Subject: Walking device for a rehabilitation clinic

We are fitting out a gait ward for a clinic that treats people with paralysed legs, and we need a lower limb rehabilitation exoskeleton for it. It must stand a patient up, walk him, take him up stairs and sit him down again. He steadies himself on two forearm crutches, which you supply. We expect to place orders for 50 devices a year.

Patients are 160 to 190 cm tall, weigh up to 100 kg and have hips 350 to 450 mm wide. One device serves several patients a day, so leg lengths must be set without tools. The ward keeps trainers in size 44 for feet of about size 42. The toes must not drag, and each foot must bear 1000 N.

Each hip and knee must give 110 Nm at peak and 40 Nm continuously, and reach 150 degrees a second. Hips need 95 degrees of flexion and 15 of extension, knees 100 of flexion. The device with its crutches should weigh no more than 24 kg. The therapy chairs have 700 mm clear between their armrests, and the device must fit between them at its widest setting.

A therapist walks behind. He needs a hold on both sides, and must start a step or halt without letting go. If power fails or someone presses the emergency stop, the legs must hold the patient and not fold. No moving gap may crush a finger (ISO 13854).

One charge must last four hours of sessions, with walking for about half the time. The ward's chargers are for 22.2 V lithium packs and give 25.2 V at 2 A through a 5.5 x 2.1 mm plug. Session records go by radio to the clinic's tablet.

It is used indoors. What touches the patient must come off for washing.

---

## What the legs ask of the joints

The heaviest patient's leg weighs about 16 kg. Held out straight, it loads the hip with (10 × 0.18 + 4.6 × 0.59 + 1.5 × 0.80) × 9.81 = 56 Nm. The device's own leg brings that to an estimated 86 Nm, and the longest thigh and shin add about an eighth, which makes 97 Nm. That is below the 110 Nm peak but well above what a joint gives continuously.

The patient's weight stays in his own bones. The frame supplies joint torque, so the cuffs are sized for torque and not for body weight.

From standard body proportions, thighs run from 392 to 466 mm and shins from 394 to 467 mm.

## Thin hips between armrests

| Choice | Option | Result |
|---|---|---|
| Drive | Motor, gear and brake on one axis | About 78 mm thick; 682 mm over the hips at the widest setting; without a belt stage the motor gives 0.5 × 100 × 0.7 = 35 Nm, under the 40 Nm asked |
| | **Motor beside the gear, joined by a belt** | 56.5 mm to the cover's top; 639 mm over the hips, or about 63.5 and 653 mm with the second belt asked for below |
| Brake | On the joint | Must hold 110 Nm; too large for the hip |
| | **On the motor** | Needs 110 / 133 = 0.83 Nm |
| Thigh bar | Aluminium | 11.5 mm thick for equal stiffness |
| | **Steel** | 8 mm thick, but about 0.4 kg heavier each |
| Foot | Plate under the shoe | Raises the whole shoe and needs its own tread |
| | **Plate inside the shoe** | The laces bind the foot; costs shoe room |

The motor lies 76 mm along the thigh from the joint. All four drives are alike, so 200 sets a year share their pieces.

## One drive, four times

A 0.5 Nm motor drives a 30 to 40 tooth belt stage and a 100 to 1 strain wave gear.

| | Needed | Given |
|---|---|---|
| Continuous torque | 40 Nm | 0.5 × 133 × 0.7 = 46.6 Nm, rated at 46; gear rated 47 Nm |
| Peak torque | 110 Nm | Motor 1.3 × 133 × 0.7 = 121 Nm; gear limit 110 Nm |
| Speed | 150°/s | 3700 / 133 = 27.8 rpm or 167°/s, rated at 165 |
| Holding, no power | 110 Nm | 1.32 × 133 = 176 Nm |

- **Output:** a 60 × 76 × 8 crossed roller bearing carries the output flange and its link.
- **Torque path:** four 3 mm dowels hold the circular spline on a 79 mm circle. At peak each sees 110 / (4 × 0.0395) = 696 N, or 98 MPa in shear, without help from friction.
- **End stops:** two hardened 6 mm pins stand 43 mm from the axis. At 110 Nm one pin takes 2.6 kN, or 90 MPa in shear and about 450 MPa in bending, which hardened steel bears. They give the hip 108° of flexion and 21° of extension, and the knee 112° and 2°.
- **Alignment:** the seats of bearing, spline and lid share an axis within 0.02 mm. The 71 mm waist between them, open from both sides, lets the second set-up be clocked in.

## Lengths set by levers

The thigh bar slides in a channel on the knee drive and is held by two cam levers. Hip to knee runs from 370 to 490 mm. At 110 Nm the bar bends edgewise at 110 000 / (8 × 50² / 6) = 33 MPa, and at about 52 MPa through its screw holes, so sideways stiffness sets its thickness.

The shin rail has notches every 5 mm. One cam lever draws a seven-tooth clamp into them, so the shin cannot creep. Knee to ankle runs from 385 to 475 mm. With a lower shin 20 mm shorter below its rail it would end at 455 mm, 12 mm under the longest shin.

The pelvis arms slide on a rear beam and are clamped by M8 screws. The space between the hip links runs from 310 to 510 mm.

The fitted cuffs need 390 mm or more between the links, so a smaller set, not in the model yet, comes with each device for slim patients, from 350 mm. Its radius is 9 mm less at the thigh and 6 mm less at the shin. At 350 mm each leg stands 20 mm further in, but the thigh cuff's inner side lies 2 × 9 = 18 mm further out, so the thigh cuffs come only 2 × 2 = 4 mm closer together than the fitted ones at 390 mm. The shin pads keep 2 × (25 + 12 - 20) = 34 mm. The set bolts to the same seats, with eight screws under the pads.

## Toes up, heel down

The ankle has no motor. A spring and ball 25 mm behind the pin lift the toes. With the foot level, the spring is compressed by about 17.7 mm at 3.95 N/mm, which gives 70 N × 0.025 = 1.75 Nm. Foot, plate and shoe ask about 1.3 Nm. A screw in front limits toes-up to anything from 15 to 0 degrees.

The foot plate is a wedge, 12 mm thick under heel and arch and 2.4 mm at the toes. The stirrup's 4 mm tongue lies flush in its top. With 1000 N at the ball of the foot, the plate bears about 146 MPa, before any rise at the corner of the tongue's groove. That rise, and fatigue from walking, have to be worked out before release.

## Materials and processes at 50 a year

No piece repays a mould or a casting die at this volume.

| Pieces | Material | Process and what it asks |
|---|---|---|
| Housings, lids, links, struts, hoops, foot plates | 7075-T6 | Milled; rounded pocket corners |
| Output flange, bearing retainer | 7075-T6 | Turned, then drilled |
| Beam, cuff carriers, handle feet | 6061-T6 | Milled |
| Thigh bar | Wear steel 450 HB | Milled, zinc plated |
| Shafts, encoder pin, idler | Stainless 303 | Turned |
| Stirrup | Stainless 420 | Laser cut, bent at 6 mm inside radius, hardened |
| Seal sleeve, ankle stop | Stainless 420 | Turned, hardened |
| Covers, cuff shells, battery tray | PA12 | Printed; cover walls 2.3 to 2.5 mm |
| Back plate; knee and button panels | 7075-T6; 5052-H32 | Laser cut; the button panel is also bent |
| Corset, straps, cuff pads | Fabric | Cut flat; the thigh pad is about 3 mm longer than its shell at the two lower corners, which a plain curve behind the knee would leave bare by up to 9 mm |

Motors, gears, bearings, belts, brakes, encoders, packs, computer, buckles, cam levers and crutches are bought.

## Power, stop and cables

Two 22.2 V, 6.2 Ah packs stand side by side on the back, each with its own fuse and relay. Walking draws an estimated 3.7 A, standing or sitting on closed brakes 0.6 A. Half and half is 2.15 A, so 80 per cent of 12.4 Ah lasts 4.6 hours.

The emergency stop opens one line that alone feeds the brake coils and the motors' gate drivers. Torque goes and the brakes close, whatever the software does.

A 7 mm harness follows each pelvis arm and loops behind the hip. A 6 mm cable with a slack loop goes on to the knee, so the thigh can lengthen. Each rear handle carries a button, one for step and one for halt. The computer has Wi-Fi.

## Building and servicing it

1. Build each drive: output bearing and flange, gear, motor, lid, belt, guard with encoders, then brake and board.
2. Build the back: beam, arms, plate, boards, packs and handles.
3. Add shin, ankle and cuffs to each knee drive, and clamp it to the hip drive's bar.
4. Plug the link cable and the harness into the hip's board, close the hip cover and bolt the leg to its arm.
5. Plug the harnesses' other ends into the back unit, test the stop circuit and close the back.
6. Fit shoulder straps and corset.

Grommets are split, so covers come off without unplugging cables.

## Check against the brief

The model doesn't yet have the second belts asked for below, nor the smaller cuffs; these, the mass, the glued pads, the gap between the thighs, the gear limit, the seat height and the sums still open hold up its release.

| Target | Verdict |
|---|---|
| 24 kg with crutches | **Missed:** about 26.3 kg plus 1.0 kg of crutches. The second belts bring an estimated 0.8 kg more. Aluminium thigh bars would save only 0.8 of the 4.1 kg too many; will the clinic take 28.1 kg? |
| 700 mm between armrests | Met as drawn: 667 mm over the closed thigh levers; about 667 + 2 × 7 = 681 mm with the second belts, to be checked in the model |
| 110 Nm, 40 Nm, 150°/s | Met by calculation: 110 Nm (up to about 75°/s), 46 Nm and, at 22.2 V, 165°/s; the motor's heat under the closed covers at 40 Nm has yet to be worked out |
| Hip 95°/15°, knee 100° | Met: 108°/21° and 112° |
| 160 to 190 cm | Met: thighs of 392 to 466 mm lie within 370 to 490 mm, shins of 394 to 467 mm within 385 to 475 mm |
| Hips 350 to 450 mm | Met from 390 mm between the links with the fitted cuffs: the frame spans 310 to 510 mm. **Missed** from 350 to 390 mm until the smaller set that comes with each device is drawn |
| Leg lengths without tools | Met: three cam levers a leg set 370 to 490 mm and 385 to 475 mm. The thigh's two hold by friction alone; their grip must be calculated |
| Standing up, sitting down | **Missed** for the heaviest patient from or onto a low seat; otherwise to be tested |
| Walking, stairs, toes clear, 1000 N a foot, fit in size 44 trainers | To be tested |
| Legs hold without power | Met by calculation up to the gear's 110 Nm (the brakes hold 176 Nm); halfway up from a low seat the heaviest patient may ask more if he loses his crutches, so that load must be worked out and then tested. **Missed** if a belt breaks, until each drive has its second belt |
| Four hours | To be tested: 4.6 hours estimated |
| Ward chargers, radio | Chargers met: 6 cells × 4.2 V = 25.2 V, by a 5.5 × 2.1 jack. Wi-Fi is fitted; sending records to the clinic's tablet is to be tested |
| Therapist's hold and commands | Met: two handles with buttons |
| Finger gaps | **Missed** between the thighs: the hard shells pass about 13 mm apart at 390 mm between the links, and 13 - 4 = 9 mm with the smaller cuffs at 350 mm, where a finger needs 25 mm; a remedy has to be worked out. Otherwise to be tested with a gauge; the knee guard leaves 1.5 mm to the knee link and 2.3 mm to the strut, and 25 mm or more is meant to stay free between the hard pieces of thigh and shin cuff |
| Washing | **Missed** as drawn: the cuff, back, lumbar and ankle pads and the foot liners are glued on, and must get hook-and-loop tape instead. The corset comes off, but needs four screws undone and each shoulder strap one |

Trade-offs I accept, except where a change is named:

- From a low seat the heaviest patient needs an estimated 230 N on each crutch, or the therapist's lift. He must have a higher seat; the height from which the joints lift him and the crutches only steady him has to be worked out.
- The brakes act through the belt, so a broken belt frees that joint. Each drive must get a second, matched belt that can hold the joint alone, and both must be inspected at every service; this makes a drive an estimated 7 mm thicker and 0.2 kg heavier. Wider pulleys and idler, longer shafts and a deeper lid have to be worked out for it.
- They also hold more than the gear's 110 Nm peak, so a hard fall on locked joints can damage a gear. The gear's momentary limit must be shown to lie above the torque at which the brake slips, 176 Nm or more, or a weaker brake fitted that still holds 110 Nm.
- Walking without a pause, a charge lasts 2.7 hours.
- The hips have no sideways axis.
- Pelvis width must be set with the legs supported, because a hanging leg makes the arm bind.

design.py (build123d, millimetres) builds the pieces and their assembly, and ends with product, the parts list, where each made piece names the folder of its shop programs. Its other words: bodies: what moves as one, the first standing still; joins: how the copies of a body hold; joints: a tree, each at 0 in the pose drawn; stops: copies that meet at the end of a range; couples: gears, screws, belts and cables; followers: pushed along until they touch; springs: their two ends; cables: drawn only; order: each copy with the way it comes from, and how far; show: about six seconds of the product at work; stands: false if it is held, hung or bolted down; carries: the load of its use; yearly: how many are made in a year; spec: the ratings, loads, sizes and flows of such a product; drives: what moves each axis; tools: tool points with their payload; balances: it walks, flies, swims or balances; tolerances: datums, sizes and fits that matter, by piece. Part 1 of 4:

FILE: design.py
"""Lower limb rehabilitation exoskeleton: driven hips and knees, sprung ankles, and pelvis, thighs and shins that are set to the wearer."""
from functools import cache
from math import acos, atan2, copysign, cos, degrees, hypot, pi, radians, sin, sqrt, tan

from build123d import *


LEFT, RIGHT = SIDES = 1, -1  # the wearer's left is +x, and he walks toward -y
X, Y, Z = Vector(1, 0, 0), Vector(0, 1, 0), Vector(0, 0, 1)
BASE = (Align.CENTER, Align.CENTER, Align.MIN)
PITCH = {2: 0.4, 2.5: 0.45, 3: 0.5, 4: 0.7, 5: 0.8, 6: 1, 8: 1.25, 12: 1.75}  # ISO 261, coarse
CLEAR = {2: 2.4, 2.5: 2.9, 3: 3.4, 4: 4.5, 5: 5.5, 6: 6.6, 8: 9}  # ISO 273, medium
COUNTERBORE = {3: 6.5, 5: 9.5, 6: 11}
FITTED_M5, FITTED_M6 = 5.1, 6.1  # holes for bolts in shear
SPACER_D, EYELET = 8, 7.7  # a spacer sleeve, and its hole in cloth
TIGHT = {d: round(d - 0.02, 2) for d in (3, 4, 5, 6)}  # undersize reamers for dowels m6
LEAD_IN, PILOT_PLAY, GLUE_PLAY, SLIDE_PLAY, END_FLOAT, SLOT_PLAY = 0.5, 0.03, 0.05, 0.1, 0.15, 0.4


def polar(r, angle):
    return r * cos(radians(angle)), r * sin(radians(angle))


def about(width, middle=0):
    return middle - width / 2, middle + width / 2


def bolt_circle(d, count, start=0):
    return [polar(d / 2, start + 360 * k / count) for k in range(count)]


def pairs(*spots):
    """Each spot and its twin across the first axis."""
    return [(a, s * b) for a, b in spots for s in SIDES]


def twins(*spots):
    """Each spot and its twin across the second axis."""
    return [(s * a, b) for s in SIDES for a, b in spots]


# ---- Skeleton
THIGH, SHIN, ANKLE_HEIGHT = 425, 395, 95
HIP_X, KNEE_X, ANKLE_X, LEG_X, FOOT_X = 203, 192, 156, 93, 100  # from the middle: output faces, stirrup, cuffs, feet
HIP_RANGE, KNEE_RANGE, ANKLE_RANGE = (-21, 108), (-2, 112), (-25, 15)  # flexion and toes-up are positive
PELVIS_TRAVEL, THIGH_TRAVEL, SHIN_TRAVEL = (-40, 60), (-55, 65), (-10, 80)  # width 440 to 640, thigh 370 to 490, knee to ankle 385 to 475
RATIO, RATED_NM, PEAK_NM, SPEED = 100, 46, 110, 165  # 0.5 Nm and 3700 rpm on 22.2 V, through 40 : 30 and 100 : 1, at 70 %
# From a low seat the heaviest wearer rises with 230 N on each crutch, or with the assistant lifting at the handles
WEARER_KG, LIMB_CENTRE = {"thigh": 10, "shin": 4.6, "foot": 1.5}, 0.43  # a leg of the heaviest wearer, 100 kg, and how far down a limb its weight acts

LEAN, REAR_SWING, SHIN_SWING = 8, -12, {LEFT: -4, RIGHT: -14}
LEG_DROP = THIGH * cos(radians(REAR_SWING)) + SHIN * cos(radians(SHIN_SWING[RIGHT]))
THIGH_SWING = {LEFT: degrees(acos((LEG_DROP - SHIN * cos(radians(SHIN_SWING[LEFT]))) / THIGH)), RIGHT: REAR_SWING}

# ---- Drive, four alike: z runs outward along the joint from the output face, x toward the motor
DRUM_R, DRIVE_END, DRIVE_CORNER = 47, 157, 6
COVER_SCREWS, COVER_SCREW_Z = [43 + 25 * k for k in range(5)], 27.5
GREASE_Z = 19
HOUSING_Z, LID_TOP, GUARD_TOP, GUARD_END = (1, 34), 51, 54, 105
ROLLER_BORE, ROLLER_D, ROLLER_Z = 60, 76, (5, 13)  # crossed roller bearing RA6008
RETAINER_GAP, SLEEVE_NIP = 0.15, 0.03  # the retainer stays clear of the housing and the sleeve stands proud, so that both rings are clamped
SEAL_BORE, SEAL_D, WAIST_D = 65, 72, 71
SPLINE_D, SPLINE_Z, CUP_D, CUP_Z, GEAR_PILOT = 85, (25, 32), 63, (15, 17), 24  # flat strain wave set of size 25
GEAR_COAXIAL = 0.02  # the seats of output bearing, circular spline and lid share one axis this closely
WAVE_Z, SHAFT_FLANGE_D, SPLINE_CIRCLE = 25.5, 39, 79
SPLINE_SCREWS, CUP_SCREWS, WAVE_SCREWS = bolt_circle(SPLINE_CIRCLE, 12, 15), bolt_circle(32, 8), bolt_circle(30, 4, 45)
CUP_DOWELS, SPLINE_DOWELS = bolt_circle(32, 4, 22.5), pairs(*twins(polar(SPLINE_CIRCLE / 2, 30)))  # without friction they take the peak torque at 140 and 100 MPa
LID_SPIGOT, SPIGOT_Z, MOUTH_Z, HEAD_ROOM_Z = 88, SPLINE_Z[1] + 0.2, 31.5, 35.5  # the lid seats on the rim alone, clear of the spline and of its screws' heads
RETAINER_SCREWS, LINK_SCREWS, LINK_DOWEL = bolt_circle(84, 8), bolt_circle(48, 8, 22.5), 24
LINK_T, LINK_PILOT, LINK_PILOT_H = 8, 24, 3
STOP_R, STOP_ANGLE, STOP_D, STOP_REACH = 43, 22.5, 6, 5.5
STOP_PINS, SWEEP_DEPTH = pairs(polar(STOP_R, STOP_ANGLE)), STOP_REACH + 1
HIP_SWEEP, KNEE_SWEEP = ((middle - high - STOP_ANGLE, middle - low + STOP_ANGLE) for middle, (low, high) in ((-90, HIP_RANGE), (90, KNEE_RANGE)))  # of both pins, from +y toward +z
ORING, ORING_GROOVE = (66, 1.5), (65.6, 70.2, 1)  # squeezed by a fifth
MOTOR_X, STATOR_D, STACK_Z, WINDING_Z, ROTOR_BORE, ROTOR_Z, ROTOR_COLLAR = 76, 60, (22, 30), (17.2, 34.8), 26, (20.5, 31.5), 1.5
JOURNAL, BALL_D, BALL_W, SHOULDER_D, RELIEF_D = 10, 19, 5, 12.5, 16.5  # seats of bearing 6800
FLANGE_BALL_Z, MOTOR_BALL_Z, LID_BALL_Z = 9.5, 15, 34.5
SHAFT_TOP, CLIP_Z, CLIP_GROOVE, KEY_Z, KEY = 47.8, 45.9, (9.6, 1.1), 42.7, (3, 6, 1.8)  # DIN 471 and DIN 6885
BRAKE_D, BRAKE_Z, BRAKE_NM = 56, (-2.5, 12), 1.32  # it holds 176 Nm at the joint
BRAKE_SEAT_D, BRAKE_FLAT, BRAKE_SEAT_Z, BRAKE_HEAD_Z, BRAKE_BOLTS = 8, 3, (7.5, 14.5), 4, bolt_circle(50, 3, 60)
RELEASE_Z, RELEASE_SQUARE, RELEASE_TURN = (-5, -3), 6, 20  # the lever frees its brake only while a finger holds it over
RELEASE_REACH, RELEASE_EYE = 40, (10, 16)  # its eye lies within the cover's outline, where no seat reaches it
RELEASE_LUG, RETURN_SPRING = (15, 4, 2), (12, 5, 15)  # in the brake: the lug's reach, width and height; the spring's lever, diameter and fitted length
PIN_D, MAGNET_H, SHAFT_BORE, ENCODER_BOLTS = 4, 3, 4.5, pairs((0, 7.5))
BELT_PITCH, BELT_Z, BELT_W, INPUT_TEETH, MOTOR_TEETH, BELT_FLOOR = 3, 41.9, 6, 40, 30, 40.5
IDLER_AT, IDLER_THROW, IDLER_Z, IDLER_COLLAR, IDLER_KEY = (40, -21.8), 1.8, 42.4, 1, 2  # its eccentric presses the belt in by 3.4 to 7
IDLER_SCREW = IDLER_AT[0] + IDLER_THROW, IDLER_AT[1]
BAY_Z, BAY_W, BAY_END, BOARD_X, DRIVE_BOARD, BOARD_T = 14, 78, 154, 130.5, (45, 76), 1.6  # the bay for brake and board
DRIVE_BOARD_HOLES, DRIVE_BOARD_HOLE, BOARD_CORNER = pairs((-18.5, 34), (18.5, 34)), 2.7, 3
BOARD_POCKETS, POCKET_CORNER = [(DRIVE_BOARD[0], 63, 17.5), (28, 70, 17.5), (28, BAY_W, 3)], 4  # length, width, depth; they leave a ledge under each corner
MOTOR_WAY, ENCODER_WAY, WAY_D, PLUG_WAY_D, BUS_Z = (MOTOR_X, -32), (49, 26.5), 12, 10, 9.4  # cable ways; they let the plugs through
LEAD_GROOVE = 2, 1.8  # the encoders' leads lie in the guard's outside, away from the belt
LID_SCREWS, LID_SCREW_Z, LID_DOWEL = pairs((55.5, 40), (130.5, 40)), 42, (106, -30)
GUARD_SCREWS, KNEE_COVER_SCREWS = pairs((38, 39), (92, 40)), pairs((-15, 35), (72, 29.5))
PANEL_SCREWS, CARRIER_SCREWS, PANEL_T = pairs((48, 43)), pairs((112, 43), (145, 43)), 2

# ---- Thigh: covers, and the bar on which the knee drive slides
COVER_R, COVER_Z, COVER_WALL, COVER_EDGE = 51, (-1.5, 56.5), 2.3, 5
HIP_COVER_X, KNEE_COVER_END = (22, 207), 160
KNEE_GUARD_Z, KNEE_GUARD_GAP, KNEE_GUARD_START = (3, 25), 1.5, 110  # the knee cover swells out to the shin's top all along its swing, so that no finger gets between
HARNESS_ENTRY, LINK_ENTRY = (176, BUS_Z), (191, BUS_Z)  # in the hip cover's rear
SEAM_Z, SEAM_GAP, HIP_PANEL_SCREWS = COVER_Z[0] + COVER_EDGE, 0.3, PANEL_SCREWS + CARRIER_SCREWS[2:]  # the hip cover parts from its inner panel here
BUS_D, LINK_D, LEAD_D, GROMMET_WALLS = 7, 6, 3, 2.5  # harness, hip-to-knee cable, switch leads, and what a grommet adds to them
LINK_LOOP_R, LINK_LOOP_Y, HARNESS_SAG = 25, 85, {LEFT: 20, RIGHT: 55}  # loops behind the thigh, for its length and for the hip's swing
LINK_DENT = 20, 24  # at the shortest thigh the link cable turns in this dent of the hip panel
BAR_W, BAR_T, BAR_X, BAR_Z, BAR_SCREWS = 50, 8, (107, 383), 46, pairs((117, 15), (147, 15))
BED_Z, BED_W, BED_LIP = BAR_Z + HIP_X - KNEE_X, 62, 5
STUD, SHORT_STUD, LONG_STUD, THIGH_STUDS = 6, 20, 35, (149, 115)  # the cam levers' studs, and where two stand from the knee
TICK_STEP, TICK_DEPTH = 5, 0.2  # length scales
BAR_TICKS = [(THIGH - DRIVE_END + t, 7 if t % 10 else 4) for t in range(THIGH_TRAVEL[0], THIGH_TRAVEL[1] + 1, TICK_STEP)]

# ---- Shin: x outward from the knee's output face, z up from the knee
LUG_X, LUG_W, LUG_Z, FORK_ROOT, SHIN_BOLTS = 22, 20, (-103, -65), 6.5, [(11, -74), (11, -95)]
LINK_EDGE, LINK_NECK, LINK_ROOT = ([(-36, -28), (-36, -53)], [(18, -72), (18, -55), (28, -34)]), -84, 4  # front and rear outline, and the fillet at the lug's top
PRONG_STEP = -92, -104  # above it the strut's prongs stand back for the link's plate
STRUT_W, STRUT_KINK, CARRIER_Z, CARRIER_H = 36, -138, -124, 24
DOVETAIL_W, DOVETAIL_DEPTH, DOVETAIL_ANGLE = 25, 6, 60  # it takes the shin cuff's twist
SHIN_TILT, RAIL_W, RAIL_T, RAIL_TOP = 4, 26, 10, 247  # the lower shin's rail leans outward from the ankle
GUIDE_Z, GUIDE_BACK, SHIN_STUD = (126, 182), 15, 138  # along the rail
GUIDE_PIN, CLAMP_T, CAM_STROKE = 150, 6, 1.5  # the pin keeps the toothed clamp in line behind the rail
CAM_Z, CAM_R, CAM_PIN, CAM_WASHER, CAM_OPEN = 9, 6.5, (3.5, 17), 18, 90  # the cam levers' heads
TOOTH_DEPTH, TOOTH_W, NOTCH_W, RAIL_NOTCHES, CLAMP_TEETH = 1, 2, 2.2, range(120, 241, TICK_STEP), range(130, 161, TICK_STEP)
CLAMP_STUD = GUIDE_BACK + RAIL_T // 2 - TOOTH_DEPTH + CLAMP_T
RAIL_TICKS = [(GUIDE_Z[0] + t, 3 if t % 10 else 6) for t in range(SHIN_TRAVEL[0], SHIN_TRAVEL[1] + 1, TICK_STEP)]

# ---- Ankle and foot, from the ankle's axis
CLEVIS_T, CLEVIS_W, CLEVIS_TOP, CLEVIS_NOSE, CLEVIS_GAP = 18, 68, 74, 15, 6.3
ANKLE_PIN, ANKLE_PIN_HEAD, ANKLE_PAD = 10, (14, 3), (3, 50)  # the head is sunk flush, and a pad lies over it, clear of the ankle bone
CHANNEL_Y, CHANNEL_THREAD, CHANNEL_D, CHANNEL_TAPPED, ANKLE_BALL, STOP_STEM, STOP_TIP = 25, 12, 10.2, 22, 10, 9.8, 4
STIRRUP_T, STIRRUP_W, STIRRUP_EYE, STIRRUP_REACH, STIRRUP_BEND, BUSH_D, BUSH_FLANGE = 4, 68, 10.5, 82, 6, 12, 1
CRANK_Z, CRANK_IN, CRANK_ANGLE = -25, 11, 30  # under the clevis the stirrup steps inward, into the shoe
CLEVIS_ROOF = STIRRUP_W / 2 * sin(radians(-ANKLE_RANGE[0]))  # the stirrup's rear shoulder meets it at full toes-down
STOP_TIP_Z = (CHANNEL_Y + STOP_TIP / 2) * tan(radians(ANKLE_RANGE[1]))
STOP_THREAD_Z = 60, 72
SPRING_D, SPRING_WIRE, SPRING_COILS, SPRING_FREE, SPRING_TOP = 9.8, 1.5, 22, 73, 64  # toe lift: 1.8 Nm with the foot level; foot, plate and shoe ask 1.3
# The foot plate is a wedge, thickest where the forefoot's load bends it most; the stirrup's tongue lies flush in its top, and the screws stand behind the tongue's front half
PLATE_Z, PLATE_T, LINER_T, TONGUE_ROOT, FOOT_SCREWS = -84, 12, 4, 2, [(x, y) for x in (-10, 22) for y in (0, 24)]
PLATE_TOP, RAMP_Y, RAMP_ANGLE = PLATE_Z + PLATE_T, -40, 3.3
PLATE_EDGE = [(5, 58), (-20, 46), (-30, 15), (-32, -40), (-39, -95), (-46, -140), (-38, -185), (-10, -207), (24, -187), (42, -140), (41, -85), (36, -30), (35, 15), (28, 46)]
SHOE_ROWS = [(75, -10, 20, 61), (70, -22, 32, 72), (58, -33, 44, 76), (35, -39, 52, 77), (0, -40, 53, 81), (-45, -42, 53, 86), (-90, -50, 53, 68),
             (-140, -56, 52, 49), (-185, -50, 40, 40), (-210, -35, 21, 32), (-221, -18, 3, 20)]  # y, inner edge, outer edge, height of the upper

# ---- Cuffs: top below the hip or knee, height, outer radius at the top, straps, shell, the hoop, its seat and the radius at its root, and the angles of buckle and pull loop
CUFF_SIZES = {440: (-18, -12), 480: (-9, -6), 520: (0, 0), 580: (12, 8)}  # the narrowest pelvis for each size, and what it adds to the radii of thigh and shin
THIGH_GROWTH, SHIN_GROWTH = CUFF_SIZES[520]  # the size that is fitted; all bolt to the same seats, so a smaller cuff's axis lies further out
CUFF_TAPER, PAD_T, SHELL_T, WEB_T, CUFF_STRAP_W = 4, 5, 3, 2, 38
THIGH_CUFF = dict(top=-205, height=167, x=LEG_X - THIGH_GROWTH, radius=84 + THIGH_GROWTH, straps=(-262, -342), shell=(-365, -210),
                  hoop_z=-254, hoop_r=85.5 + THIGH_GROWTH, hoop_h=40, hoop_t=7, seat_w=90, seat_t=8, seat_x=184, root=5.2, buckle=-10, loops=[-72])
SHIN_CUFF = dict(top=-104, height=141, x=LEG_X - SHIN_GROWTH, radius=68 + SHIN_GROWTH, straps=(-134, -198), shell=(-221, -111),
                 hoop_z=CARRIER_Z, hoop_r=71 + SHIN_GROWTH, hoop_h=CARRIER_H, hoop_t=10, seat_w=70, seat_t=12, seat_x=175, root=3.2, buckle=-29, loops=[])
PAD_ARC, SHIN_PAD_SEAM, SHELL_ARC, STRAP_LAP = 359, -80, (36, 268), 20  # from the front, round the outer side; each strap laps the shell and is riveted to it
STRAP_ARC = -62, SHELL_ARC[0] + STRAP_LAP
KNEE_HOLLOW, CALF_CUT = 66, (36, 58, -277)  # thigh pad and shell are cut up behind the knee; at full flexion 25 stay free for a finger
THIGH_CUFF_SCREW, THIGH_CUFF_SHIFT, SHIN_CUFF_SCREW, SHIN_CUFF_HOLES, HEAD_WAY, KEY_WAY = 10, 50, 27, range(-16, 17, 8), 10.5, 5
THIGH_CUFF_SLOT, THIGH_CUFF_SCREWS = about(THIGH_CUFF_SHIFT + 2 * THIGH_CUFF_SCREW), pairs((THIGH + THIGH_CUFF["hoop_z"], THIGH_CUFF_SCREW))
HOOP_GUSSET, HOOP_CORNER, HOOP_LAND, HOOP_RIVETS = 12, 3.2, (126, 240), (146, 174, 202, 230)  # each hoop bears its joint's whole torque
RIVET_D, RIVET_HEAD, RIVET_SEAT, RIVET_SQUEEZE, RIVET_ROWS = 4, (10, 0.7), 2, 0.5, about(18)
RIVET_HOLE, SPOT_FACE = RIVET_D + 0.1, 0.3
BUCKLE_BASE, BUCKLE_CAM, BUCKLE_CAM_D, BUCKLE_BITE = 1, -14, 4, 0.4  # the base's thickness, and the cam's place from the rivets

# ---- Pelvis and back: from the middle of the hip axis, upright
ARM_X, ARM_Y, ARM_Z, ARM_W, ARM_H, ARM_BEND, ARM_EDGE, ARM_START = 236, 152, 100, 20, 30, 20, 3, 44
ARM_HOLES = [36 + 16 * k for k in range(5)]  # pelvis depth
ARM_BOLTS, CLIP_X, CLIP_REACH = ARM_HOLES[0:3:2], 203, 10
BLOCK_X, BLOCK_Y, BLOCK_Z, BLOCK_BORE, BLOCK_SUNK = (9, 55), (22, 82), (54, 118), (32, 69, 16), 6.5  # at full flexion 27 stay free for a finger (ISO 13854)
BEAM_L, BEAM_Y, BEAM_H, WIDTH_SCREWS = 316, (130, 163), 56, (120, 146)
BEAM_TOP, BEAM_POCKETS = ARM_Z + BEAM_H / 2, [(-108, -45), (-25, 25), (45, 108)]
BEAM_SCREWS = twins(*[(x, ARM_Z + s * 21.5) for x in (30, 85) for s in SIDES])
HANDLE_AT, HANDLE_TILT, HANDLE_D, HANDLE_WALL, HANDLE_L, SOCKET_DEPTH = (188, 147, 136), 10, 20, 2, 152, 20
HANDLE_FOOT_W, HANDLE_FOOT_T, HANDLE_SCREWS = 30, 10, (126, 150)
CAP_D, CAP_H, CAP_SOCKET, BUTTON_THREAD = 25, 32, 12, 12
LEAD_WAY, LEAD_ASIDE = 8.5, 5  # the button's plug passes here, and its lead beside the handle's bolt
BACK_W, BACK_T, BACK_Z, BACK_FOOT, BACK_TOP, BACK_DEPTH, BACK_WALL = 210, 5, (131, 470), 69, 498, 65, 2.5  # the back unit
BACK_Y = BEAM_Y[1] + BACK_T
BACK_COVER_SCREWS, BACK_PAD = twins((96, 162), (96, 452)), (170, 250, 20, 310)
PACK, PACK_X, PACK_Z, PACK_PAD, TRAY_H, TRAY_BRIDGE = (55, 48, 155), 54, 220, 3, 52, 7
TRAY_POSTS, PACK_BAR_T = twins((90, 180), (90, 260)), 3
HARNESS_EXIT, BUTTON_EXIT = (9, 182), (21, 196)  # in the back cover's floor
STANDOFF, STANDOFF_D = 5, 4.2  # self-clinching M3 and M2.5
BACK_BOARDS = {"Power board": (0, 351, 180, 62), "Controller board": (-44, 413, 92, 56), "Computer": (48, 413, 85, 56)}  # x, z, width, height
BOARD_MARGIN, BACK_BOARD_HOLE, MIDDLE_POSTS, VOLTS = 4.5, 3.2, {"Power board": [21]}, 22.2
COMPUTER_HOLES, COMPUTER_HOLE = pairs((-19, 24.5), (39, 24.5)), 2.75  # Raspberry Pi format, 58 x 49
FASCIA_W, FASCIA_DEPTH, FASCIA_FOOT, FASCIA_T, FASCIA_SCREWS = 150, 48, 26, 2, twins((60, 452))
STOP_BUTTON_AT, MAIN_SWITCH_AT, CHARGE_JACK_AT = (0, 198), (48, 198), (-48, 198)
STOP_BUTTON_HOLE, MAIN_SWITCH_HOLE, CHARGE_JACK_HOLE = 16.2, (19.2, 12.9), 8.2
# The controller's four signal leads have 4, 6, 7 and 8 ways, so that none latches in another's socket
# Each board's keyed plugs: piece, x, y, and the way that the lead leaves
PLUGS = {
    "Drive board": {"J1": ("Bus plug", 9, 0.4, 0), "J2": ("Bus plug", 9, -16, 0), "J3": ("Motor plug", -15, 22, 180),
                    "J4": ("Signal plug", -19, -23.5, 180), "J5": ("Signal plug", -19, -11, 180), "J6": ("Switch plug", -17, 0, 90)},
    "Power board": {"J1": ("Battery plug", -68, -18, 0), "J2": ("Battery plug", 68, -18, 0), "J3": ("Bus plug", -9, -23, 270), "J4": ("Bus plug", 9, -23, 270),
                    "J5": ("Switch plug", -48, 25, 90), "J6": ("Switch plug", -4, 25, 90), "J7": ("Switch plug", 72, 25, 90), "J8": ("Signal plug", 48, 26, 90),
                    "J9": ("Monitor plug", 34, 26, 90), "J10": ("Switch plug", -50, -22, 270), "J11": ("Switch plug", 50, -22, 270), "J12": ("Sense plug", 10, 26, 90)},
    "Controller board": {"J1": ("Signal plug", 4, -16, 270), "J2": ("Computer plug", -34, 6, 180), "J3": ("Switch plug", -22, -21, 270), "J4": ("Switch plug", 20, -21, 270),
                         "J5": ("Monitor plug", -10, -16, 270), "J6": ("Sense plug", -34, -16, 270)},
}
GH_PITCH, GH_WAYS = 1.25, {"Sense plug": 4, "Signal plug": 6, "Monitor plug": 7, "Computer plug": 8}  # JST GH
PLUG_SIZE = {"Bus plug": (-7, 15, 16, 6), "Motor plug": (-6, 14, 12, 5.5), "Switch plug": (-4, 6, 6, 5), "Battery plug": (-8, 8, 8, 24),  # from, to, width, height
             **{name: (-3, 5, GH_PITCH * ways + 3.5, 4.5) for name, ways in GH_WAYS.items()}}
POWER_PINS = {"Bus plug": (1.9, [(-5, 5), (-5, 0)]), "Motor plug": (1.9, [(-4.5, 0), *pairs((-4.5, 3.5))]), "Battery plug": (4.5, twins((3.6, 0)))}  # hole and places

# ---- Corset and shoulder straps
CORSET_W, CORSET_FRONT, CORSET_R, CORSET_Z, CORSET_T, CORSET_GAP = 316, -118, 90, (-15, 155), 5, 40
CORSET_SCREWS, LUMBAR_PLATE = twins((35, ARM_Z - 12), (35, ARM_Z + 12)), (100, 140, 2)
CORSET_SPACER, STRAP_SPACER, LUMBAR_PAD_T = 4, 6, 6  # the screws tighten on sleeves a little shorter than the cloth is thick
LUMBAR_Y = BEAM_Y[0] - CORSET_SPACER - LUMBAR_PLATE[2]
FLAP, LACING_Z, RING_X, CORSET_RING = (66, 178, 5), [1 + 46 * k for k in range(4)], 42, (35, 16, 3)
LACING_W, LACING_T, LACING_BAR, HOOK_GAP = 25, 1.5, CORSET_RING[2], 0.8  # webbing that turns round a bar and lies back on itself
LACING_ARC, LACING_TAIL, FLAP_RIVET_X = 76, 74, 24  # the straps draw the corset in to a girth of 900, and let it out to 1120
SHOULDER_T, SHOULDER_R, SHOULDER_ARC, SHOULDER_FLAT, SHOULDER_CENTRE = 8, 76, 50, 44, (83, 500)
BUCKLE_X, BUCKLE_BAR, BUCKLE_RIVETS = 117, 2, twins((7, -13))
WAIST_SCREW, WEB_SCREWS, WEB_START, WEB_TAIL = (128, 200), (468, 486), 454, 70  # each web lets its strap out by 90, or draws it in by 60
# The padded strap's middle line, from behind the shoulder: (length,) or (radius, turn); the long run ends on the back plate
SHOULDER_PATH = [(SHOULDER_R, SHOULDER_ARC), (SHOULDER_FLAT,), (96, 90), (70,), (120, 65), (146,), (25, -65), (32,)]
SHOULDER_EDGES = [(0, 60, 120), (90, 86, 150), (250, 120, 178), (370, 163, 195), (480, 162, 187), (620, 118, 143), (680, 115, 140)]  # run, inner x, outer x

# ---- Crutches: the tip on the floor, a point under the hand, and the turn of the grip
CRUTCH_POSE = {LEFT: ((455, 50), (352, -10, 875), 3), RIGHT: ((-398, -268), (-347, -85, 860), 20)}
CRUTCH_FOOT, CRUTCH_TIP, CRUTCH_COLLAR, CRUTCH_SLEEVE, CRUTCH_GRIP, GRIP_L = 20, 48, 315, 792, 882, 105


# ---- Features that many pieces share

def facing(point, way, x_dir=None):
    return Plane(origin=point, x_dir=x_dir, z_dir=way).location


def at_x(x, spots):
    return [(x, y, z) for y, z in spots]


def at_y(y, spots):
    return [(x, y, z) for x, z in spots]


def at_z(z, spots):
    return [(x, y, z) for x, y in spots]


def shifted(dx, spots):
    return [(x + dx, y) for x, y in spots]


def drill(points, way, d, depth):
    with Locations(*[facing(p, way) for p in points]):
        Cylinder(d / 2, depth, align=BASE, mode=Mode.SUBTRACT)


def tap(points, way, m, depth):
    """A blind thread, with three pitches of core hole beyond it."""
    drill(points, way, m, depth)
    drill(points, way, m - PITCH[m], depth + 3 * PITCH[m])


def countersink(points, way, m, depth):
    """Takes an ISO 10642 head."""
    drill(points, way, CLEAR[m], depth)
    with Locations(*[facing(p, way) for p in points]):
        Cone(1.12 * m, m / 2, 0.62 * m, align=BASE, mode=Mode.SUBTRACT)


def disc(d, z0, z1, x=0, y=0, mode=Mode.ADD):
    with Locations((x, y, z0)):
        Cylinder(d / 2, z1 - z0, align=BASE, mode=mode)


def bore(d, z0, z1, x=0, y=0):
    disc(d, z0, z1, x, y, Mode.SUBTRACT)


def block(xs, ys, zs, mode=Mode.ADD):
    with Locations((min(xs), min(ys), min(zs))):
        Box(*[abs(b - a) for a, b in (xs, ys, zs)], align=Align.MIN, mode=mode)


def lead_in(piece, *rims, size=LEAD_IN):
    """Chamfers the round edges given as (diameter, z)."""
    round_edges = piece.edges().filter_by(GeomType.CIRCLE)
    chamfer([e for e in round_edges if any(abs(2 * e.radius - d) < 1e-3 and abs(e.arc_center.Z - z) < 1e-3 for d, z in rims)], size)


def outline(plane, corners, radius=0):
    with BuildSketch(plane) as shape:
        Polygon(*corners, align=None)
        if radius:
            fillet(shape.vertices(), radius)
    return shape.sketch


def panel(plane, xs, ys, radius):
    with BuildSketch(plane) as shape:
        with Locations((sum(xs) / 2, sum(ys) / 2)):
            RectangleRounded(xs[1] - xs[0], ys[1] - ys[0], radius)
    return shape.sketch


def slot(plane, a, b, width):
    with BuildSketch(plane) as shape:
        SlotCenterPoint(((a[0] + b[0]) / 2, (a[1] + b[1]) / 2), b, width)
    return shape.sketch


def drive_outline(z, radius, end, corner):
    """Round at the joint, square at the far end."""
    with BuildSketch(Plane.XY.offset(z)) as shape:
        Circle(radius)
        Rectangle(end, 2 * radius, align=(Align.MIN, Align.CENTER))
        fillet(shape.vertices().group_by(Axis.X)[-1], corner)
    return shape.sketch


def front_plane(y):
    """Sketches on it are in x and z, and extrude toward -y."""
    return Plane.XZ.offset(-y)


def keyhole(point, way, to_rim, cable, wall):
    """A grommet's hole with a slit to the cover's rim, so that the cover comes off without the cable."""
    drill([point], way, cable + GROMMET_WALLS, wall)
    with Locations(facing(point, way, to_rim.normalized())):
        block((0, to_rim.length), about(cable), (0, wall), Mode.SUBTRACT)


def engrave(places):
    """Scale ticks: each a vee from a place on the edge along its x, with a flat end."""
    for place, length in places:
        vee = outline(Plane(place * Plane.YZ.location), [(-TICK_DEPTH, 0), (0, -TICK_DEPTH), (TICK_DEPTH, 0), (0, TICK_DEPTH)])
        extrude(vee, length, mode=Mode.SUBTRACT)


def other_hand(piece):
    with BuildPart() as twin:
        add(piece.mirror(Plane.YZ))
    return twin.part


@cache
def ring(inner, outer, z0, z1):
    with BuildPart() as piece:
        disc(outer, z0, z1)
        if inner:
            bore(inner, z0, z1)
    return piece.part


# ---- Drive

def brake_way(low, high):
    """The room round a brake; toward the drum it opens, where no wall is left."""
    bore(BRAKE_D + 1, low, high, MOTOR_X)
    block((0, MOTOR_X), about(22), (low, high), Mode.SUBTRACT)


def bay_outline(z, round_the_brake):
    with BuildSketch(Plane.XY.offset(z)) as bay:
        with Locations((42, 0)):
            Rectangle(BAY_END - 42, BAY_W, align=(Align.MIN, Align.CENTER))
        Circle(DRUM_R + 3, mode=Mode.SUBTRACT)
        fillet(bay.vertices(), 4)
        with Locations((MOTOR_X, 0)):
            Circle((BRAKE_D + 1) / 2, mode=round_the_brake)
        if round_the_brake == Mode.SUBTRACT:
            fillet(bay.vertices().sort_by_distance((DRUM_R, 0))[:2], 3.2)
    return bay.sketch


def make_drive_housing():
    (low, high), step = HOUSING_Z, ROLLER_Z[0] + RETAINER_GAP
    with BuildPart() as housing:
        extrude(drive_outline(low, DRUM_R, DRIVE_END, DRIVE_CORNER), high - low)
        # Step for the retainer, then the seats of output bearing, circular spline and lid
        bore(2 * DRUM_R + 0.4, low, step)
        block((0, HIP_COVER_X[0]), about(2 * DRUM_R), (low, step), Mode.SUBTRACT)
        bore(ROLLER_D, *ROLLER_Z)
        bore(WAIST_D, low, high)
        bore(SPLINE_D, SPLINE_Z[0], high)
        bore(LID_SPIGOT, MOUTH_Z, high)
        # Motor: stator seat, room for the windings, and a boss for the rotor's bearing
        bore(STATOR_D, STACK_Z[0], high, MOTOR_X)
        bore(STATOR_D - 3, WINDING_Z[0] - 0.7, high, MOTOR_X)
        disc(39, BAY_Z, MOTOR_BALL_Z + BALL_W, MOTOR_X)
        bore(BALL_D, MOTOR_BALL_Z, high, MOTOR_X)
        bore(RELIEF_D, low, high, MOTOR_X)
        # Bay for brake and board; the brake has a raised seat, and the board stands on its four corners
        extrude(bay_outline(low, Mode.ADD), BRAKE_Z[1] - low, mode=Mode.SUBTRACT)
        extrude(bay_outline(BRAKE_Z[1], Mode.SUBTRACT), BAY_Z - BRAKE_Z[1], mode=Mode.SUBTRACT)
        brake_way(low, step)
        for length, width, depth in BOARD_POCKETS:
            extrude(panel(Plane.XY.offset(BAY_Z), about(length, BOARD_X), about(width), POCKET_CORNER), depth, mode=Mode.SUBTRACT)
        block((BAY_END - 1, DRIVE_END), (-10, 25), (low, BAY_Z + 3), Mode.SUBTRACT)
        drill(at_z(high, [MOTOR_WAY]), -Z, WAY_D, high)
        drill(at_z(high, [ENCODER_WAY]), -Z, PLUG_WAY_D, high)
        lead_in(housing, (ROLLER_D, step), (SPLINE_D, MOUTH_Z), (LID_SPIGOT, high), (STATOR_D, high), (BALL_D, MOTOR_BALL_Z + BALL_W))
        tap(at_z(SPLINE_Z[0], SPLINE_SCREWS), -Z, 3, 6)
        drill(at_z(SPLINE_Z[0], SPLINE_DOWELS), -Z, TIGHT[3], 7)
        tap(at_z(high, LID_SCREWS), -Z, 5, 9.5)
        drill(at_z(high, [LID_DOWEL]), -Z, TIGHT[4], 6)
        tap(at_z(ROLLER_Z[0], RETAINER_SCREWS), Z, 3, 7)
        drill(at_z(ROLLER_Z[0], STOP_PINS), Z, TIGHT[STOP_D], 8)
        drill(at_z(BRAKE_Z[1], shifted(MOTOR_X, BRAKE_BOLTS)), Z, 2.5, 6)
        tap(at_z(BAY_Z, shifted(BOARD_X, DRIVE_BOARD_HOLES)), Z, 2.5, 5.5)
        tap(at_z(low, PANEL_SCREWS + CARRIER_SCREWS), Z, 4, 11)
        for s in SIDES:
            tap([(x, s * DRUM_R, COVER_SCREW_Z) for x in COVER_SCREWS], -s * Y, 4, 7.5)
            drill([(0, s * DRUM_R, GREASE_Z)], -s * Y, 6, DRUM_R - WAIST_D / 2 + 1)
    return housing.part


def make_drive_lid():
    face, spigot = HOUSING_Z[1], SPIGOT_Z
    with BuildPart() as lid:
        extrude(drive_outline(face, DRUM_R, DRIVE_END, DRIVE_CORNER), LID_TOP - face)
        disc(LID_SPIGOT - PILOT_PLAY, spigot, face)
        with BuildSketch(Plane.XY.offset(spigot)):
            Circle(ORING_GROOVE[1] / 2)
            Circle(ORING_GROOVE[0] / 2, mode=Mode.SUBTRACT)
        extrude(amount=ORING_GROOVE[2], mode=Mode.SUBTRACT)
        bore(SHAFT_FLANGE_D + 3, spigot, LID_BALL_Z)
        bore(STATOR_D - 2, face, WINDING_Z[1] + 0.7, MOTOR_X)
        disc(BALL_D + 7, face, BELT_FLOOR, MOTOR_X)
        for x in (0, MOTOR_X):
            bore(BALL_D, face, LID_BALL_Z + BALL_W, x)
            bore(RELIEF_D, face, LID_TOP, x)
        # Belt room, and the channel that keys the thigh bar or its bed
        bore(2 * DRUM_R - 7, BELT_FLOOR, LID_TOP)
        extrude(panel(Plane.XY.offset(BELT_FLOOR), (0, GUARD_END - 3), about(64), 8), LID_TOP, mode=Mode.SUBTRACT)
        bore(BALL_D + 2 * IDLER_THROW + 1.4, BELT_FLOOR, LID_TOP, *IDLER_SCREW)
        for z, ys in ((BAR_Z, about(BAR_W)), (LID_SCREW_Z, (32, 60)), (LID_SCREW_Z, (-60, -32))):
            extrude(panel(Plane.XY.offset(z), (BAR_X[0] - 1, DRIVE_END + 10), ys, 4), LID_TOP, mode=Mode.SUBTRACT)
        lead_in(lid, (LID_SPIGOT - PILOT_PLAY, spigot), (BALL_D, face), (BALL_D, LID_BALL_Z))
        drill(at_z(spigot, SPLINE_SCREWS), Z, COUNTERBORE[3], HEAD_ROOM_Z - spigot)
        drill(at_z(face, [IDLER_SCREW]), Z, 3, LID_TOP)
        drill(at_z(face, LID_SCREWS), Z, CLEAR[5], LID_TOP)
        drill(at_z(LID_SCREW_Z, LID_SCREWS), Z, COUNTERBORE[5], LID_TOP)
        drill(at_z(face, [LID_DOWEL]), Z, 4, 7)
        drill(at_z(face, [ENCODER_WAY]), Z, PLUG_WAY_D, LID_TOP)
        drill(at_z(face, BAR_SCREWS), Z, 6, LID_TOP)
        drill([(x, 0, BAR_Z) for x in THIGH_STUDS], -Z, CLEAR[STUD], 3)  # room for the studs' tips
        tap(at_z(LID_TOP, GUARD_SCREWS), -Z, 3, 6)
    return lid.part


def make_belt_guard():
    shafts, (width, depth) = [(0, 0), (MOTOR_X, 0)], LEAD_GROOVE
    with BuildPart() as guard:
        extrude(drive_outline(LID_TOP, DRUM_R, GUARD_END, 3), GUARD_TOP - LID_TOP)
        countersink(at_z(GUARD_TOP, GUARD_SCREWS), -Z, 3, GUARD_TOP)
        drill(at_z(LID_TOP, KNEE_COVER_SCREWS), Z, 3, GUARD_TOP)
        drill(at_z(LID_TOP, ENCODER_BOLTS + shifted(MOTOR_X, ENCODER_BOLTS)), Z, 2, GUARD_TOP)
        drill(at_z(LID_TOP, [*shafts, ENCODER_WAY]), Z, PLUG_WAY_D, GUARD_TOP)
        for shaft in shafts:
            extrude(slot(Plane.XY.offset(GUARD_TOP), shaft, ENCODER_WAY, width), -depth, mode=Mode.SUBTRACT)
    return guard.part


def make_idler_eccentric():
    """Turned about its screw by a pin in the small hole, it tightens the belt."""
    top = IDLER_Z + BALL_W + IDLER_COLLAR
    with BuildPart() as eccentric:
        disc(JOURNAL, BELT_FLOOR, top)
        disc(SHOULDER_D, top - IDLER_COLLAR, top)
        lead_in(eccentric, (JOURNAL, BELT_FLOOR), size=0.3)
        bore(CLEAR[3], BELT_FLOOR, top, IDLER_THROW)
        bore(IDLER_KEY, BELT_FLOOR, top, -JOURNAL / 4)
    return eccentric.part


def make_release_lever():
    low, high = RELEASE_Z
    with BuildPart() as lever:
        extrude(outline(Plane.XY.offset(low), [(-8, -8), (8, -8), (5, RELEASE_REACH), (-5, RELEASE_REACH)], 4.5), high - low)
        disc(RELEASE_EYE[1], low, high, y=RELEASE_REACH)
        bore(RELEASE_EYE[0], low, high, y=RELEASE_REACH)
        block(about(RELEASE_SQUARE + 0.2), about(RELEASE_SQUARE + 0.2), RELEASE_Z, Mode.SUBTRACT)
    return lever.part


def make_output_flange():
    with BuildPart() as flange:
        disc(LINK_PILOT - PILOT_PLAY, -LINK_PILOT_H, 0)
        disc(ROLLER_BORE - PILOT_PLAY, 0, ROLLER_Z[0])
        disc(ROLLER_BORE, *ROLLER_Z)
        disc(ROLLER_BORE + 4, ROLLER_Z[1], CUP_Z[0] - 0.5)
        disc(40, ROLLER_Z[1], CUP_Z[0])
        disc(GEAR_PILOT - PILOT_PLAY, *CUP_Z)
        bore(BALL_D, FLANGE_BALL_Z, CUP_Z[1])
        bore(RELIEF_D, FLANGE_BALL_Z - 1, CUP_Z[1])
        bore(PIN_D, -LINK_PILOT_H, CUP_Z[1])
        lead_in(flange, (LINK_PILOT - PILOT_PLAY, -LINK_PILOT_H), (ROLLER_BORE - PILOT_PLAY, 0), (GEAR_PILOT - PILOT_PLAY, CUP_Z[1]), (BALL_D, CUP_Z[1]))
        tap(at_z(0, LINK_SCREWS), Z, 5, 9.3)
        drill([(LINK_DOWEL, 0, 0)], Z, TIGHT[5], 8)
        tap(at_z(CUP_Z[0], CUP_SCREWS), -Z, 4, 9.2)
        drill(at_z(CUP_Z[0], CUP_DOWELS), -Z, TIGHT[4], 7)
    return flange.part


def make_seal_sleeve():
    with BuildPart() as sleeve:
        disc(SEAL_BORE, -SLEEVE_NIP, ROLLER_Z[0])
        bore(ROLLER_BORE, -SLEEVE_NIP, ROLLER_Z[0])
        lead_in(sleeve, (SEAL_BORE, -SLEEVE_NIP), (ROLLER_BORE, ROLLER_Z[0]))
    return sleeve.part


def make_bearing_retainer():
    low, high = HOUSING_Z[0], ROLLER_Z[0]
    with BuildPart() as retainer:
        disc(2 * DRUM_R, low, high)
        bore(SEAL_D, low, high)
        lead_in(retainer, (SEAL_D, low))
        countersink(at_z(low, RETAINER_SCREWS), Z, 3, high)
        drill(at_z(low, STOP_PINS), Z, STOP_D + 0.02, high)  # reamed, to back the pins up
    return retainer.part


def pulley_seat():
    """The top of both shafts: journal, keyway and circlip groove."""
    width, length, depth = KEY
    disc(JOURNAL, LID_BALL_Z, CLIP_Z)
    disc(CLIP_GROOVE[0], CLIP_Z, CLIP_Z + CLIP_GROOVE[1])
    disc(JOURNAL, CLIP_Z + CLIP_GROOVE[1], SHAFT_TOP)
    extrude(key_outline(), depth, mode=Mode.SUBTRACT)


def key_outline():
    width, length, depth = KEY
    return slot(Plane.YZ.offset(JOURNAL / 2 - depth), *[(0, z) for z in about(length - width, KEY_Z)], width)


def make_input_shaft():
    with BuildPart() as shaft:
        disc(JOURNAL, FLANGE_BALL_Z, LID_BALL_Z)
        disc(SHOULDER_D, FLANGE_BALL_Z + BALL_W + END_FLOAT, LID_BALL_Z)
        disc(GEAR_PILOT - PILOT_PLAY, WAVE_Z, SPLINE_Z[1])
        disc(SHAFT_FLANGE_D, SPLINE_Z[1], HOUSING_Z[1])
        pulley_seat()
        bore(SHAFT_BORE, FLANGE_BALL_Z, SHAFT_TOP)
        lead_in(shaft, (JOURNAL, FLANGE_BALL_Z), (JOURNAL, SHAFT_TOP), (GEAR_PILOT - PILOT_PLAY, WAVE_Z), size=0.3)
        countersink(at_z(HOUSING_Z[1], WAVE_SCREWS), -Z, 3, HOUSING_Z[1] - SPLINE_Z[1])
    return shaft.part


def make_rotor_shaft():
    with BuildPart() as shaft:
        disc(BRAKE_SEAT_D, *BRAKE_SEAT_Z)
        disc(JOURNAL, BRAKE_SEAT_Z[1], LID_BALL_Z)
        disc(SHOULDER_D, MOTOR_BALL_Z + BALL_W + END_FLOAT, LID_BALL_Z)
        disc(ROTOR_BORE - GLUE_PLAY, *ROTOR_Z)
        disc(ROTOR_BORE + 3, ROTOR_Z[1], ROTOR_Z[1] + ROTOR_COLLAR)
        pulley_seat()
        bore(PIN_D + 0.1, SHAFT_TOP - MAGNET_H, SHAFT_TOP)
        lead_in(shaft, (BRAKE_SEAT_D, BRAKE_SEAT_Z[0]), (JOURNAL, BRAKE_SEAT_Z[1]), (JOURNAL, SHAFT_TOP), (ROTOR_BORE - GLUE_PLAY, ROTOR_Z[0]), size=0.3)
        block((BRAKE_FLAT, JOURNAL), about(JOURNAL), (BRAKE_SEAT_Z[0], BRAKE_Z[1]), Mode.SUBTRACT)
    return shaft.part


def make_encoder_pin():
    """Carries the joint's angle from the flange through the hollow input shaft."""
    seat = FLANGE_BALL_Z - 1
    with BuildPart() as pin:
        disc(PIN_D + 3, -LINK_PILOT_H - 2, -LINK_PILOT_H)
        disc(PIN_D - PILOT_PLAY, -LINK_PILOT_H, seat)
        disc(PIN_D - 0.1, seat, SHAFT_TOP - MAGNET_H)
        lead_in(pin, (PIN_D - 0.1, SHAFT_TOP - MAGNET_H), size=0.3)
    return pin.part


def bare_board(size, holes, d, name=None):
    with BuildPart() as board:
        extrude(panel(Plane.XY, about(size[0]), about(size[1]), BOARD_CORNER), BOARD_T)
        drill(at_z(0, holes), Z, d, BOARD_T)
        for kind, x, y, way in PLUGS.get(name, {}).values():
            if kind in POWER_PINS:
                with Locations(Pos(x, y) * Rot(0, 0, way)):
                    drill(at_z(0, POWER_PINS[kind][1]), Z, POWER_PINS[kind][0], BOARD_T)
    return board.part


def make_drive_board():
    return bare_board(DRIVE_BOARD, DRIVE_BOARD_HOLES, DRIVE_BOARD_HOLE, "Drive board")


# ---- Thigh

def axis_mark():
    """A ring groove by which the joint is lined up with the wearer's"""
    with Locations((0, 0, COVER_Z[1] + 0.8)):
        Torus(28, 1.5, mode=Mode.SUBTRACT)


@cache
def hip_skin():
    """The sleeve round the hip drive, from which its cover and its inner panel are cut."""
    (start, end), (low, high) = HIP_COVER_X, COVER_Z
    floor, roof = HOUSING_Z[0], high - COVER_WALL
    with BuildPart() as room:
        extrude(panel(Plane.XY.offset(floor), (0, end - COVER_WALL), about(2 * (COVER_R - COVER_WALL)), 8), roof - floor)
        fillet(room.edges().group_by(Axis.Z)[0] + room.edges().group_by(Axis.Z)[-1], 1.5)
    with BuildPart() as skin:
        extrude(panel(Plane.XY.offset(low), (0, end), about(2 * COVER_R), 10), high - low)
        fillet(skin.edges().group_by(Axis.Z)[0] + skin.edges().group_by(Axis.Z)[-1], COVER_EDGE)
        add(room.part, mode=Mode.SUBTRACT)
        block((0, start), about(2 * COVER_R), COVER_Z, Mode.SUBTRACT)
    return skin.part


@cache
def make_hip_cover_left():
    (start, end), roof, skin = HIP_COVER_X, COVER_Z[1] - COVER_WALL, hip_skin()
    with BuildPart() as cover:
        add(skin)
        split(bisect_by=Plane.XY.offset(SEAM_Z), keep=Keep.TOP)
        extrude(drive_outline(roof, COVER_R - COVER_EDGE - 0.5, start + 5, 1), COVER_WALL)  # cheek over the hip drum
        axis_mark()
        for s in SIDES:
            block((start, DRIVE_END - DRIVE_CORNER), (s * DRUM_R, s * (COVER_R - 1)), about(10, COVER_SCREW_Z))
            drill([(x, s * COVER_R, COVER_SCREW_Z) for x in COVER_SCREWS], -s * Y, CLEAR[4], COVER_R - DRUM_R)
        block((end - 6, end), about(BAR_W + 1), (SEAM_Z, roof), Mode.SUBTRACT)  # it lifts off over the thigh bar
        for entry, d in zip(at_y(COVER_R, [HARNESS_ENTRY, LINK_ENTRY]), (BUS_D, LINK_D)):
            keyhole(entry, -Y, -BUS_Z * Z, d, COVER_WALL)
    return cover.part


def make_hip_panel():
    end, low, (length, width), skin = HIP_COVER_X[1], COVER_Z[0], LINK_DENT, hip_skin()
    with BuildPart() as lid:
        add(skin)
        split(bisect_by=Plane.XY.offset(SEAM_Z - SEAM_GAP), keep=Keep.BOTTOM)
        block((end - COVER_WALL - 0.1, end - 0.1), about(BAR_W + 1 - 2 * SEAM_GAP), (SEAM_Z - 2 * SEAM_GAP, BAR_Z - SLOT_PLAY))  # closes the cover's end under the bar
        bore(2 * DRUM_R + 3, low, SEAM_Z)
        brake_way(low, SEAM_Z)
        block((end - length - PANEL_T, end - COVER_WALL), about(width + 2 * PANEL_T), (HOUSING_Z[0], SEAM_Z + PANEL_T))
        block((end - length, end), about(width), (low, SEAM_Z), Mode.SUBTRACT)
        drill(at_z(low, HIP_PANEL_SCREWS), Z, CLEAR[4], SEAM_Z - low)
    return lid.part


def make_hip_cover_right():
    with BuildPart() as cover:
        add(make_hip_cover_left().mirror(Plane.XZ))
    return cover.part


def knee_guard(inset=0):
    """Concentric with the knee; it rises from the cover on a ramp below the front, and runs out in the flat rear side."""
    (low, high), radius = KNEE_GUARD_Z, -LUG_Z[1] - KNEE_GUARD_GAP - inset
    start, far = Vector(polar(COVER_R - COVER_EDGE - inset, KNEE_GUARD_START)), 2 * radius
    with BuildPart() as guard:
        with BuildSketch(Plane.XY.offset(low + inset)):
            Circle(radius)
            Polygon((0, 0), start, start + Vector(polar(far, KNEE_GUARD_START + 90)), (0, -far), (far, -radius), align=None, mode=Mode.INTERSECT)
        extrude(amount=high - low - 2 * inset)
        fillet(guard.edges().filter_by(Plane.XY), 1.5)
    return guard.part


@cache
def make_knee_cover_left():
    low, high, guard, hollow = HOUSING_Z[0], COVER_Z[1], knee_guard(), knee_guard(COVER_WALL)
    with BuildPart() as room:
        extrude(drive_outline(low, COVER_R - COVER_WALL, KNEE_COVER_END - COVER_WALL, 7), GUARD_TOP - low)
        fillet(room.edges().group_by(Axis.Z)[-1], 1.5)
    with BuildPart() as cover:
        extrude(drive_outline(low, COVER_R, KNEE_COVER_END, 10), high - low)
        fillet(cover.edges().group_by(Axis.Z)[-1], COVER_EDGE)
        add(guard)
        add(room.part, mode=Mode.SUBTRACT)
        add(hollow, mode=Mode.SUBTRACT)
        axis_mark()
        block((BAR_X[0] - 0.5, KNEE_COVER_END), about(BED_W + 1), (LID_TOP, high), Mode.SUBTRACT)
        drill(at_z(GUARD_TOP, KNEE_COVER_SCREWS), Z, CLEAR[3], high)
        keyhole((KNEE_COVER_END, 0, BUS_Z), -X, -BUS_Z * Z, LINK_D, COVER_WALL)
    return cover.part


def make_knee_cover_right():
    with BuildPart() as cover:
        add(make_knee_cover_left().mirror(Plane.XZ))
    return cover.part

def make_knee_panel():
    with BuildPart() as lid:
        extrude(panel(Plane.XY.offset(HOUSING_Z[0] - PANEL_T), (40, KNEE_COVER_END), about(2 * COVER_R), 10), PANEL_T)
        bore(2 * DRUM_R + 3, -PANEL_T, PANEL_T)
        drill(at_z(HOUSING_Z[0], PANEL_SCREWS + CARRIER_SCREWS), -Z, CLEAR[4], PANEL_T)
        brake_way(-PANEL_T, PANEL_T)
    return lid.part


def bar_ticks():
    return [(facing((x, (BAR_W - SLIDE_PLAY) / 2, BAR_Z + BAR_T), Z, -Y), length) for x, length in BAR_TICKS]


def make_thigh_bar():
    near = THIGH - THIGH_STUDS[0] + THIGH_TRAVEL[0] + SLOT_PLAY / 2
    far = THIGH - THIGH_STUDS[1] + THIGH_TRAVEL[1] - SLOT_PLAY / 2
    with BuildPart() as bar:
        extrude(panel(Plane.XY.offset(BAR_Z), BAR_X, about(BAR_W - SLIDE_PLAY), 6), BAR_T)
        extrude(slot(Plane.XY.offset(BAR_Z), (near, 0), (far, 0), STUD + SLOT_PLAY), BAR_T, mode=Mode.SUBTRACT)
        countersink(at_z(BAR_Z + BAR_T, BAR_SCREWS), -Z, 6, BAR_T)
        engrave(bar_ticks())
    return bar.part


def make_slide_bed():
    with BuildPart() as bed:
        extrude(panel(Plane.XY.offset(BAR_Z), (BAR_X[0], DRIVE_END), about(BAR_W - SLIDE_PLAY), 4), BED_Z - BAR_Z)
        extrude(panel(Plane.XY.offset(LID_TOP + 0.5), (BAR_X[0], DRIVE_END), about(BED_W), 3), BED_Z + BED_LIP - LID_TOP - 0.5)
        block((BAR_X[0], DRIVE_END), about(BAR_W), (BED_Z, BED_Z + BED_LIP), Mode.SUBTRACT)
        countersink(at_z(BED_Z, BAR_SCREWS), -Z, 6, BED_Z)
        drill([(x, 0, BED_Z) for x in THIGH_STUDS], -Z, STUD, BED_Z)
    return bed.part


# ---- Output links, in the left leg's axes from the output face

def link_hub(free, dowel):
    """The plate on an output flange. Its rim is stepped where the stop pins sweep; the lip that is left keeps fingers and clothes from them."""
    root = STOP_R - STOP_D / 2 - 0.5
    with BuildSketch(Plane.YZ) as sweep_of_pins:
        Polygon((0, 0), *[polar(2 * DRUM_R, free[0] + (free[1] - free[0]) * k / 3) for k in range(4)], align=None)
        Circle(root, mode=Mode.SUBTRACT)
        for angle in free:
            SlotCenterPoint(polar(root + STOP_D * 1.5, angle), polar(root + STOP_D / 2, angle), STOP_D)
        Circle(DRUM_R + 1, mode=Mode.INTERSECT)
    extrude(sweep_of_pins.sketch, -SWEEP_DEPTH, mode=Mode.SUBTRACT)
    drill([(0, 0, 0)], -X, LINK_PILOT, LINK_T)
    countersink(at_x(-LINK_T, LINK_SCREWS), X, 5, LINK_T)
    drill([(0, 0, dowel)], -X, 5, LINK_T)


@cache
def make_hip_bracket_left():
    (inner, outer), (front, rear), (low, high) = BLOCK_X, BLOCK_Y, BLOCK_Z
    arm = ARM_X - HIP_X
    with BuildPart() as bracket:
        with BuildSketch(Plane.YZ):
            Circle(DRUM_R)
            Polygon((front, 0), polar(DRUM_R, -5), (rear, low), (front, low), align=None)
        extrude(amount=-LINK_T)
        for corner, radius in (((front, DRUM_R), 4), (polar(DRUM_R, -5), 10)):
            fillet(bracket.edges().filter_by(Axis.X).sort_by_distance((0, *corner))[0], radius)
        with BuildSketch(front_plane(rear)) as head:
            Polygon((-LINK_T, low), (outer, low), (outer, high), (inner, high), (inner, low + 27), (-LINK_T, low + 7), align=None)
            fillet([v for v in head.vertices() if v.Y > low], 9)
        extrude(amount=rear - front)
        link_hub(HIP_SWEEP, LINK_DOWEL)
        block(about(ARM_W, arm), BLOCK_Y, (ARM_Z - (ARM_H - SLIDE_PLAY) / 2, high), Mode.SUBTRACT)
        drill(at_y(front, [BLOCK_BORE[:2]]), Y, BLOCK_BORE[2], rear)
        bolts = [(y, ARM_Z) for y in ARM_BOLTS]
        drill(at_x(arm, bolts), -X, 6, arm - inner)
        drill(at_x(arm, bolts), X, CLEAR[6], outer)
        drill(at_x(outer, bolts), -X, COUNTERBORE[6], BLOCK_SUNK)
    return bracket.part


def make_hip_bracket_right():
    return other_hand(make_hip_bracket_left())


@cache
def make_knee_link_left():
    half, (front, rear) = (LUG_W - SLIDE_PLAY) / 2, LINK_EDGE
    with BuildPart() as link:
        with BuildSketch(Plane.YZ.offset(-LINK_T)) as plate:
            Circle(DRUM_R)
            Polygon(*front, (-half, LINK_NECK), (-half, LUG_Z[0]), (half, LUG_Z[0]), (half, LINK_NECK), *rear, align=None)
            fillet([v for v in plate.vertices() if LUG_Z[0] < v.Y < front[0][1]], 6.5)
        extrude(amount=LINK_T)
        block((0, LUG_X), about(2 * half), (LUG_Z[0], LUG_Z[1] + LINK_ROOT))
        extrude(panel(Plane.XZ, (0, 2 * LUG_X), (LUG_Z[1], 0), LINK_ROOT), LUG_W, both=True, mode=Mode.SUBTRACT)
        link_hub(KNEE_SWEEP, -LINK_DOWEL)
        drill(at_y(-half, SHIN_BOLTS), Y, FITTED_M6, LUG_W)
    return link.part


def make_knee_link_right():
    return other_hand(make_knee_link_left())


# ---- Shin, ankle and foot

RAIL = Rot(0, SHIN_TILT, 0)  # the rail's axes, at the ankle
GUIDE = Pos(ANKLE_X - KNEE_X, 0, -SHIN) * RAIL  # the same, seen from the knee


def on_rail(frame, out, up):
    p = (frame * Pos(out, 0, up)).position
    return p.X, p.Z


def dovetail(play=0):
    """Its section at the strut's inner face."""
    floor, wide = DOVETAIL_DEPTH - LINK_T, (DOVETAIL_W - play) / 2
    depth = DOVETAIL_DEPTH + 2 * play
    narrow = wide - depth / tan(radians(DOVETAIL_ANGLE))
    return [(floor - depth, CARRIER_Z - narrow), (floor, CARRIER_Z - wide), (floor, CARRIER_Z + wide), (floor - depth, CARRIER_Z + narrow)]


def make_shin_strut():
    low, high = GUIDE_Z
    with BuildPart() as strut:
        with BuildSketch(Plane.XZ) as side:
            Polygon((SEAM_GAP, LUG_Z[1]), (SEAM_GAP, PRONG_STEP[0]), (-LINK_T, PRONG_STEP[1]), (-LINK_T, STRUT_KINK - 14), on_rail(GUIDE, 0, high), on_rail(GUIDE, 0, low),
                    on_rail(GUIDE, GUIDE_BACK, low), on_rail(GUIDE, GUIDE_BACK, high), (LUG_X, STRUT_KINK), (LUG_X, LUG_Z[1]), align=None)
            heights = side.vertices().sort_by(Axis.Y)
            fillet(heights[2:-2], 20)
            fillet(side.vertices().sort_by(Axis.Y)[0], 8)
        extrude(amount=STRUT_W / 2, both=True)
        extrude(panel(Plane.YZ.offset(-LINK_T), about(LUG_W), (LUG_Z[0] - FORK_ROOT, 0), FORK_ROOT), LINK_T + LUG_X, mode=Mode.SUBTRACT)
        extrude(outline(Plane.XZ, dovetail()), STRUT_W, both=True, mode=Mode.SUBTRACT)
        drill(at_y(0, SHIN_BOLTS), -Y, FITTED_M6, STRUT_W)
        drill(at_y(0, SHIN_BOLTS), Y, 6, STRUT_W)  # the rear prong is tapped, so that no nut closes on the knee cover
        drill([(LUG_X, 0, CARRIER_Z)], -X, FITTED_M6, LUG_X + LINK_T)
        with Locations(GUIDE):
            block(about(RAIL_T), about(RAIL_W), (0, RAIL_TOP), Mode.SUBTRACT)
            drill([(0, 0, SHIN_STUD)], X, FITTED_M6, GUIDE_BACK)
            drill([(RAIL_T / 2, 0, GUIDE_PIN)], X, TIGHT[STUD], 7.5)
    return strut.part
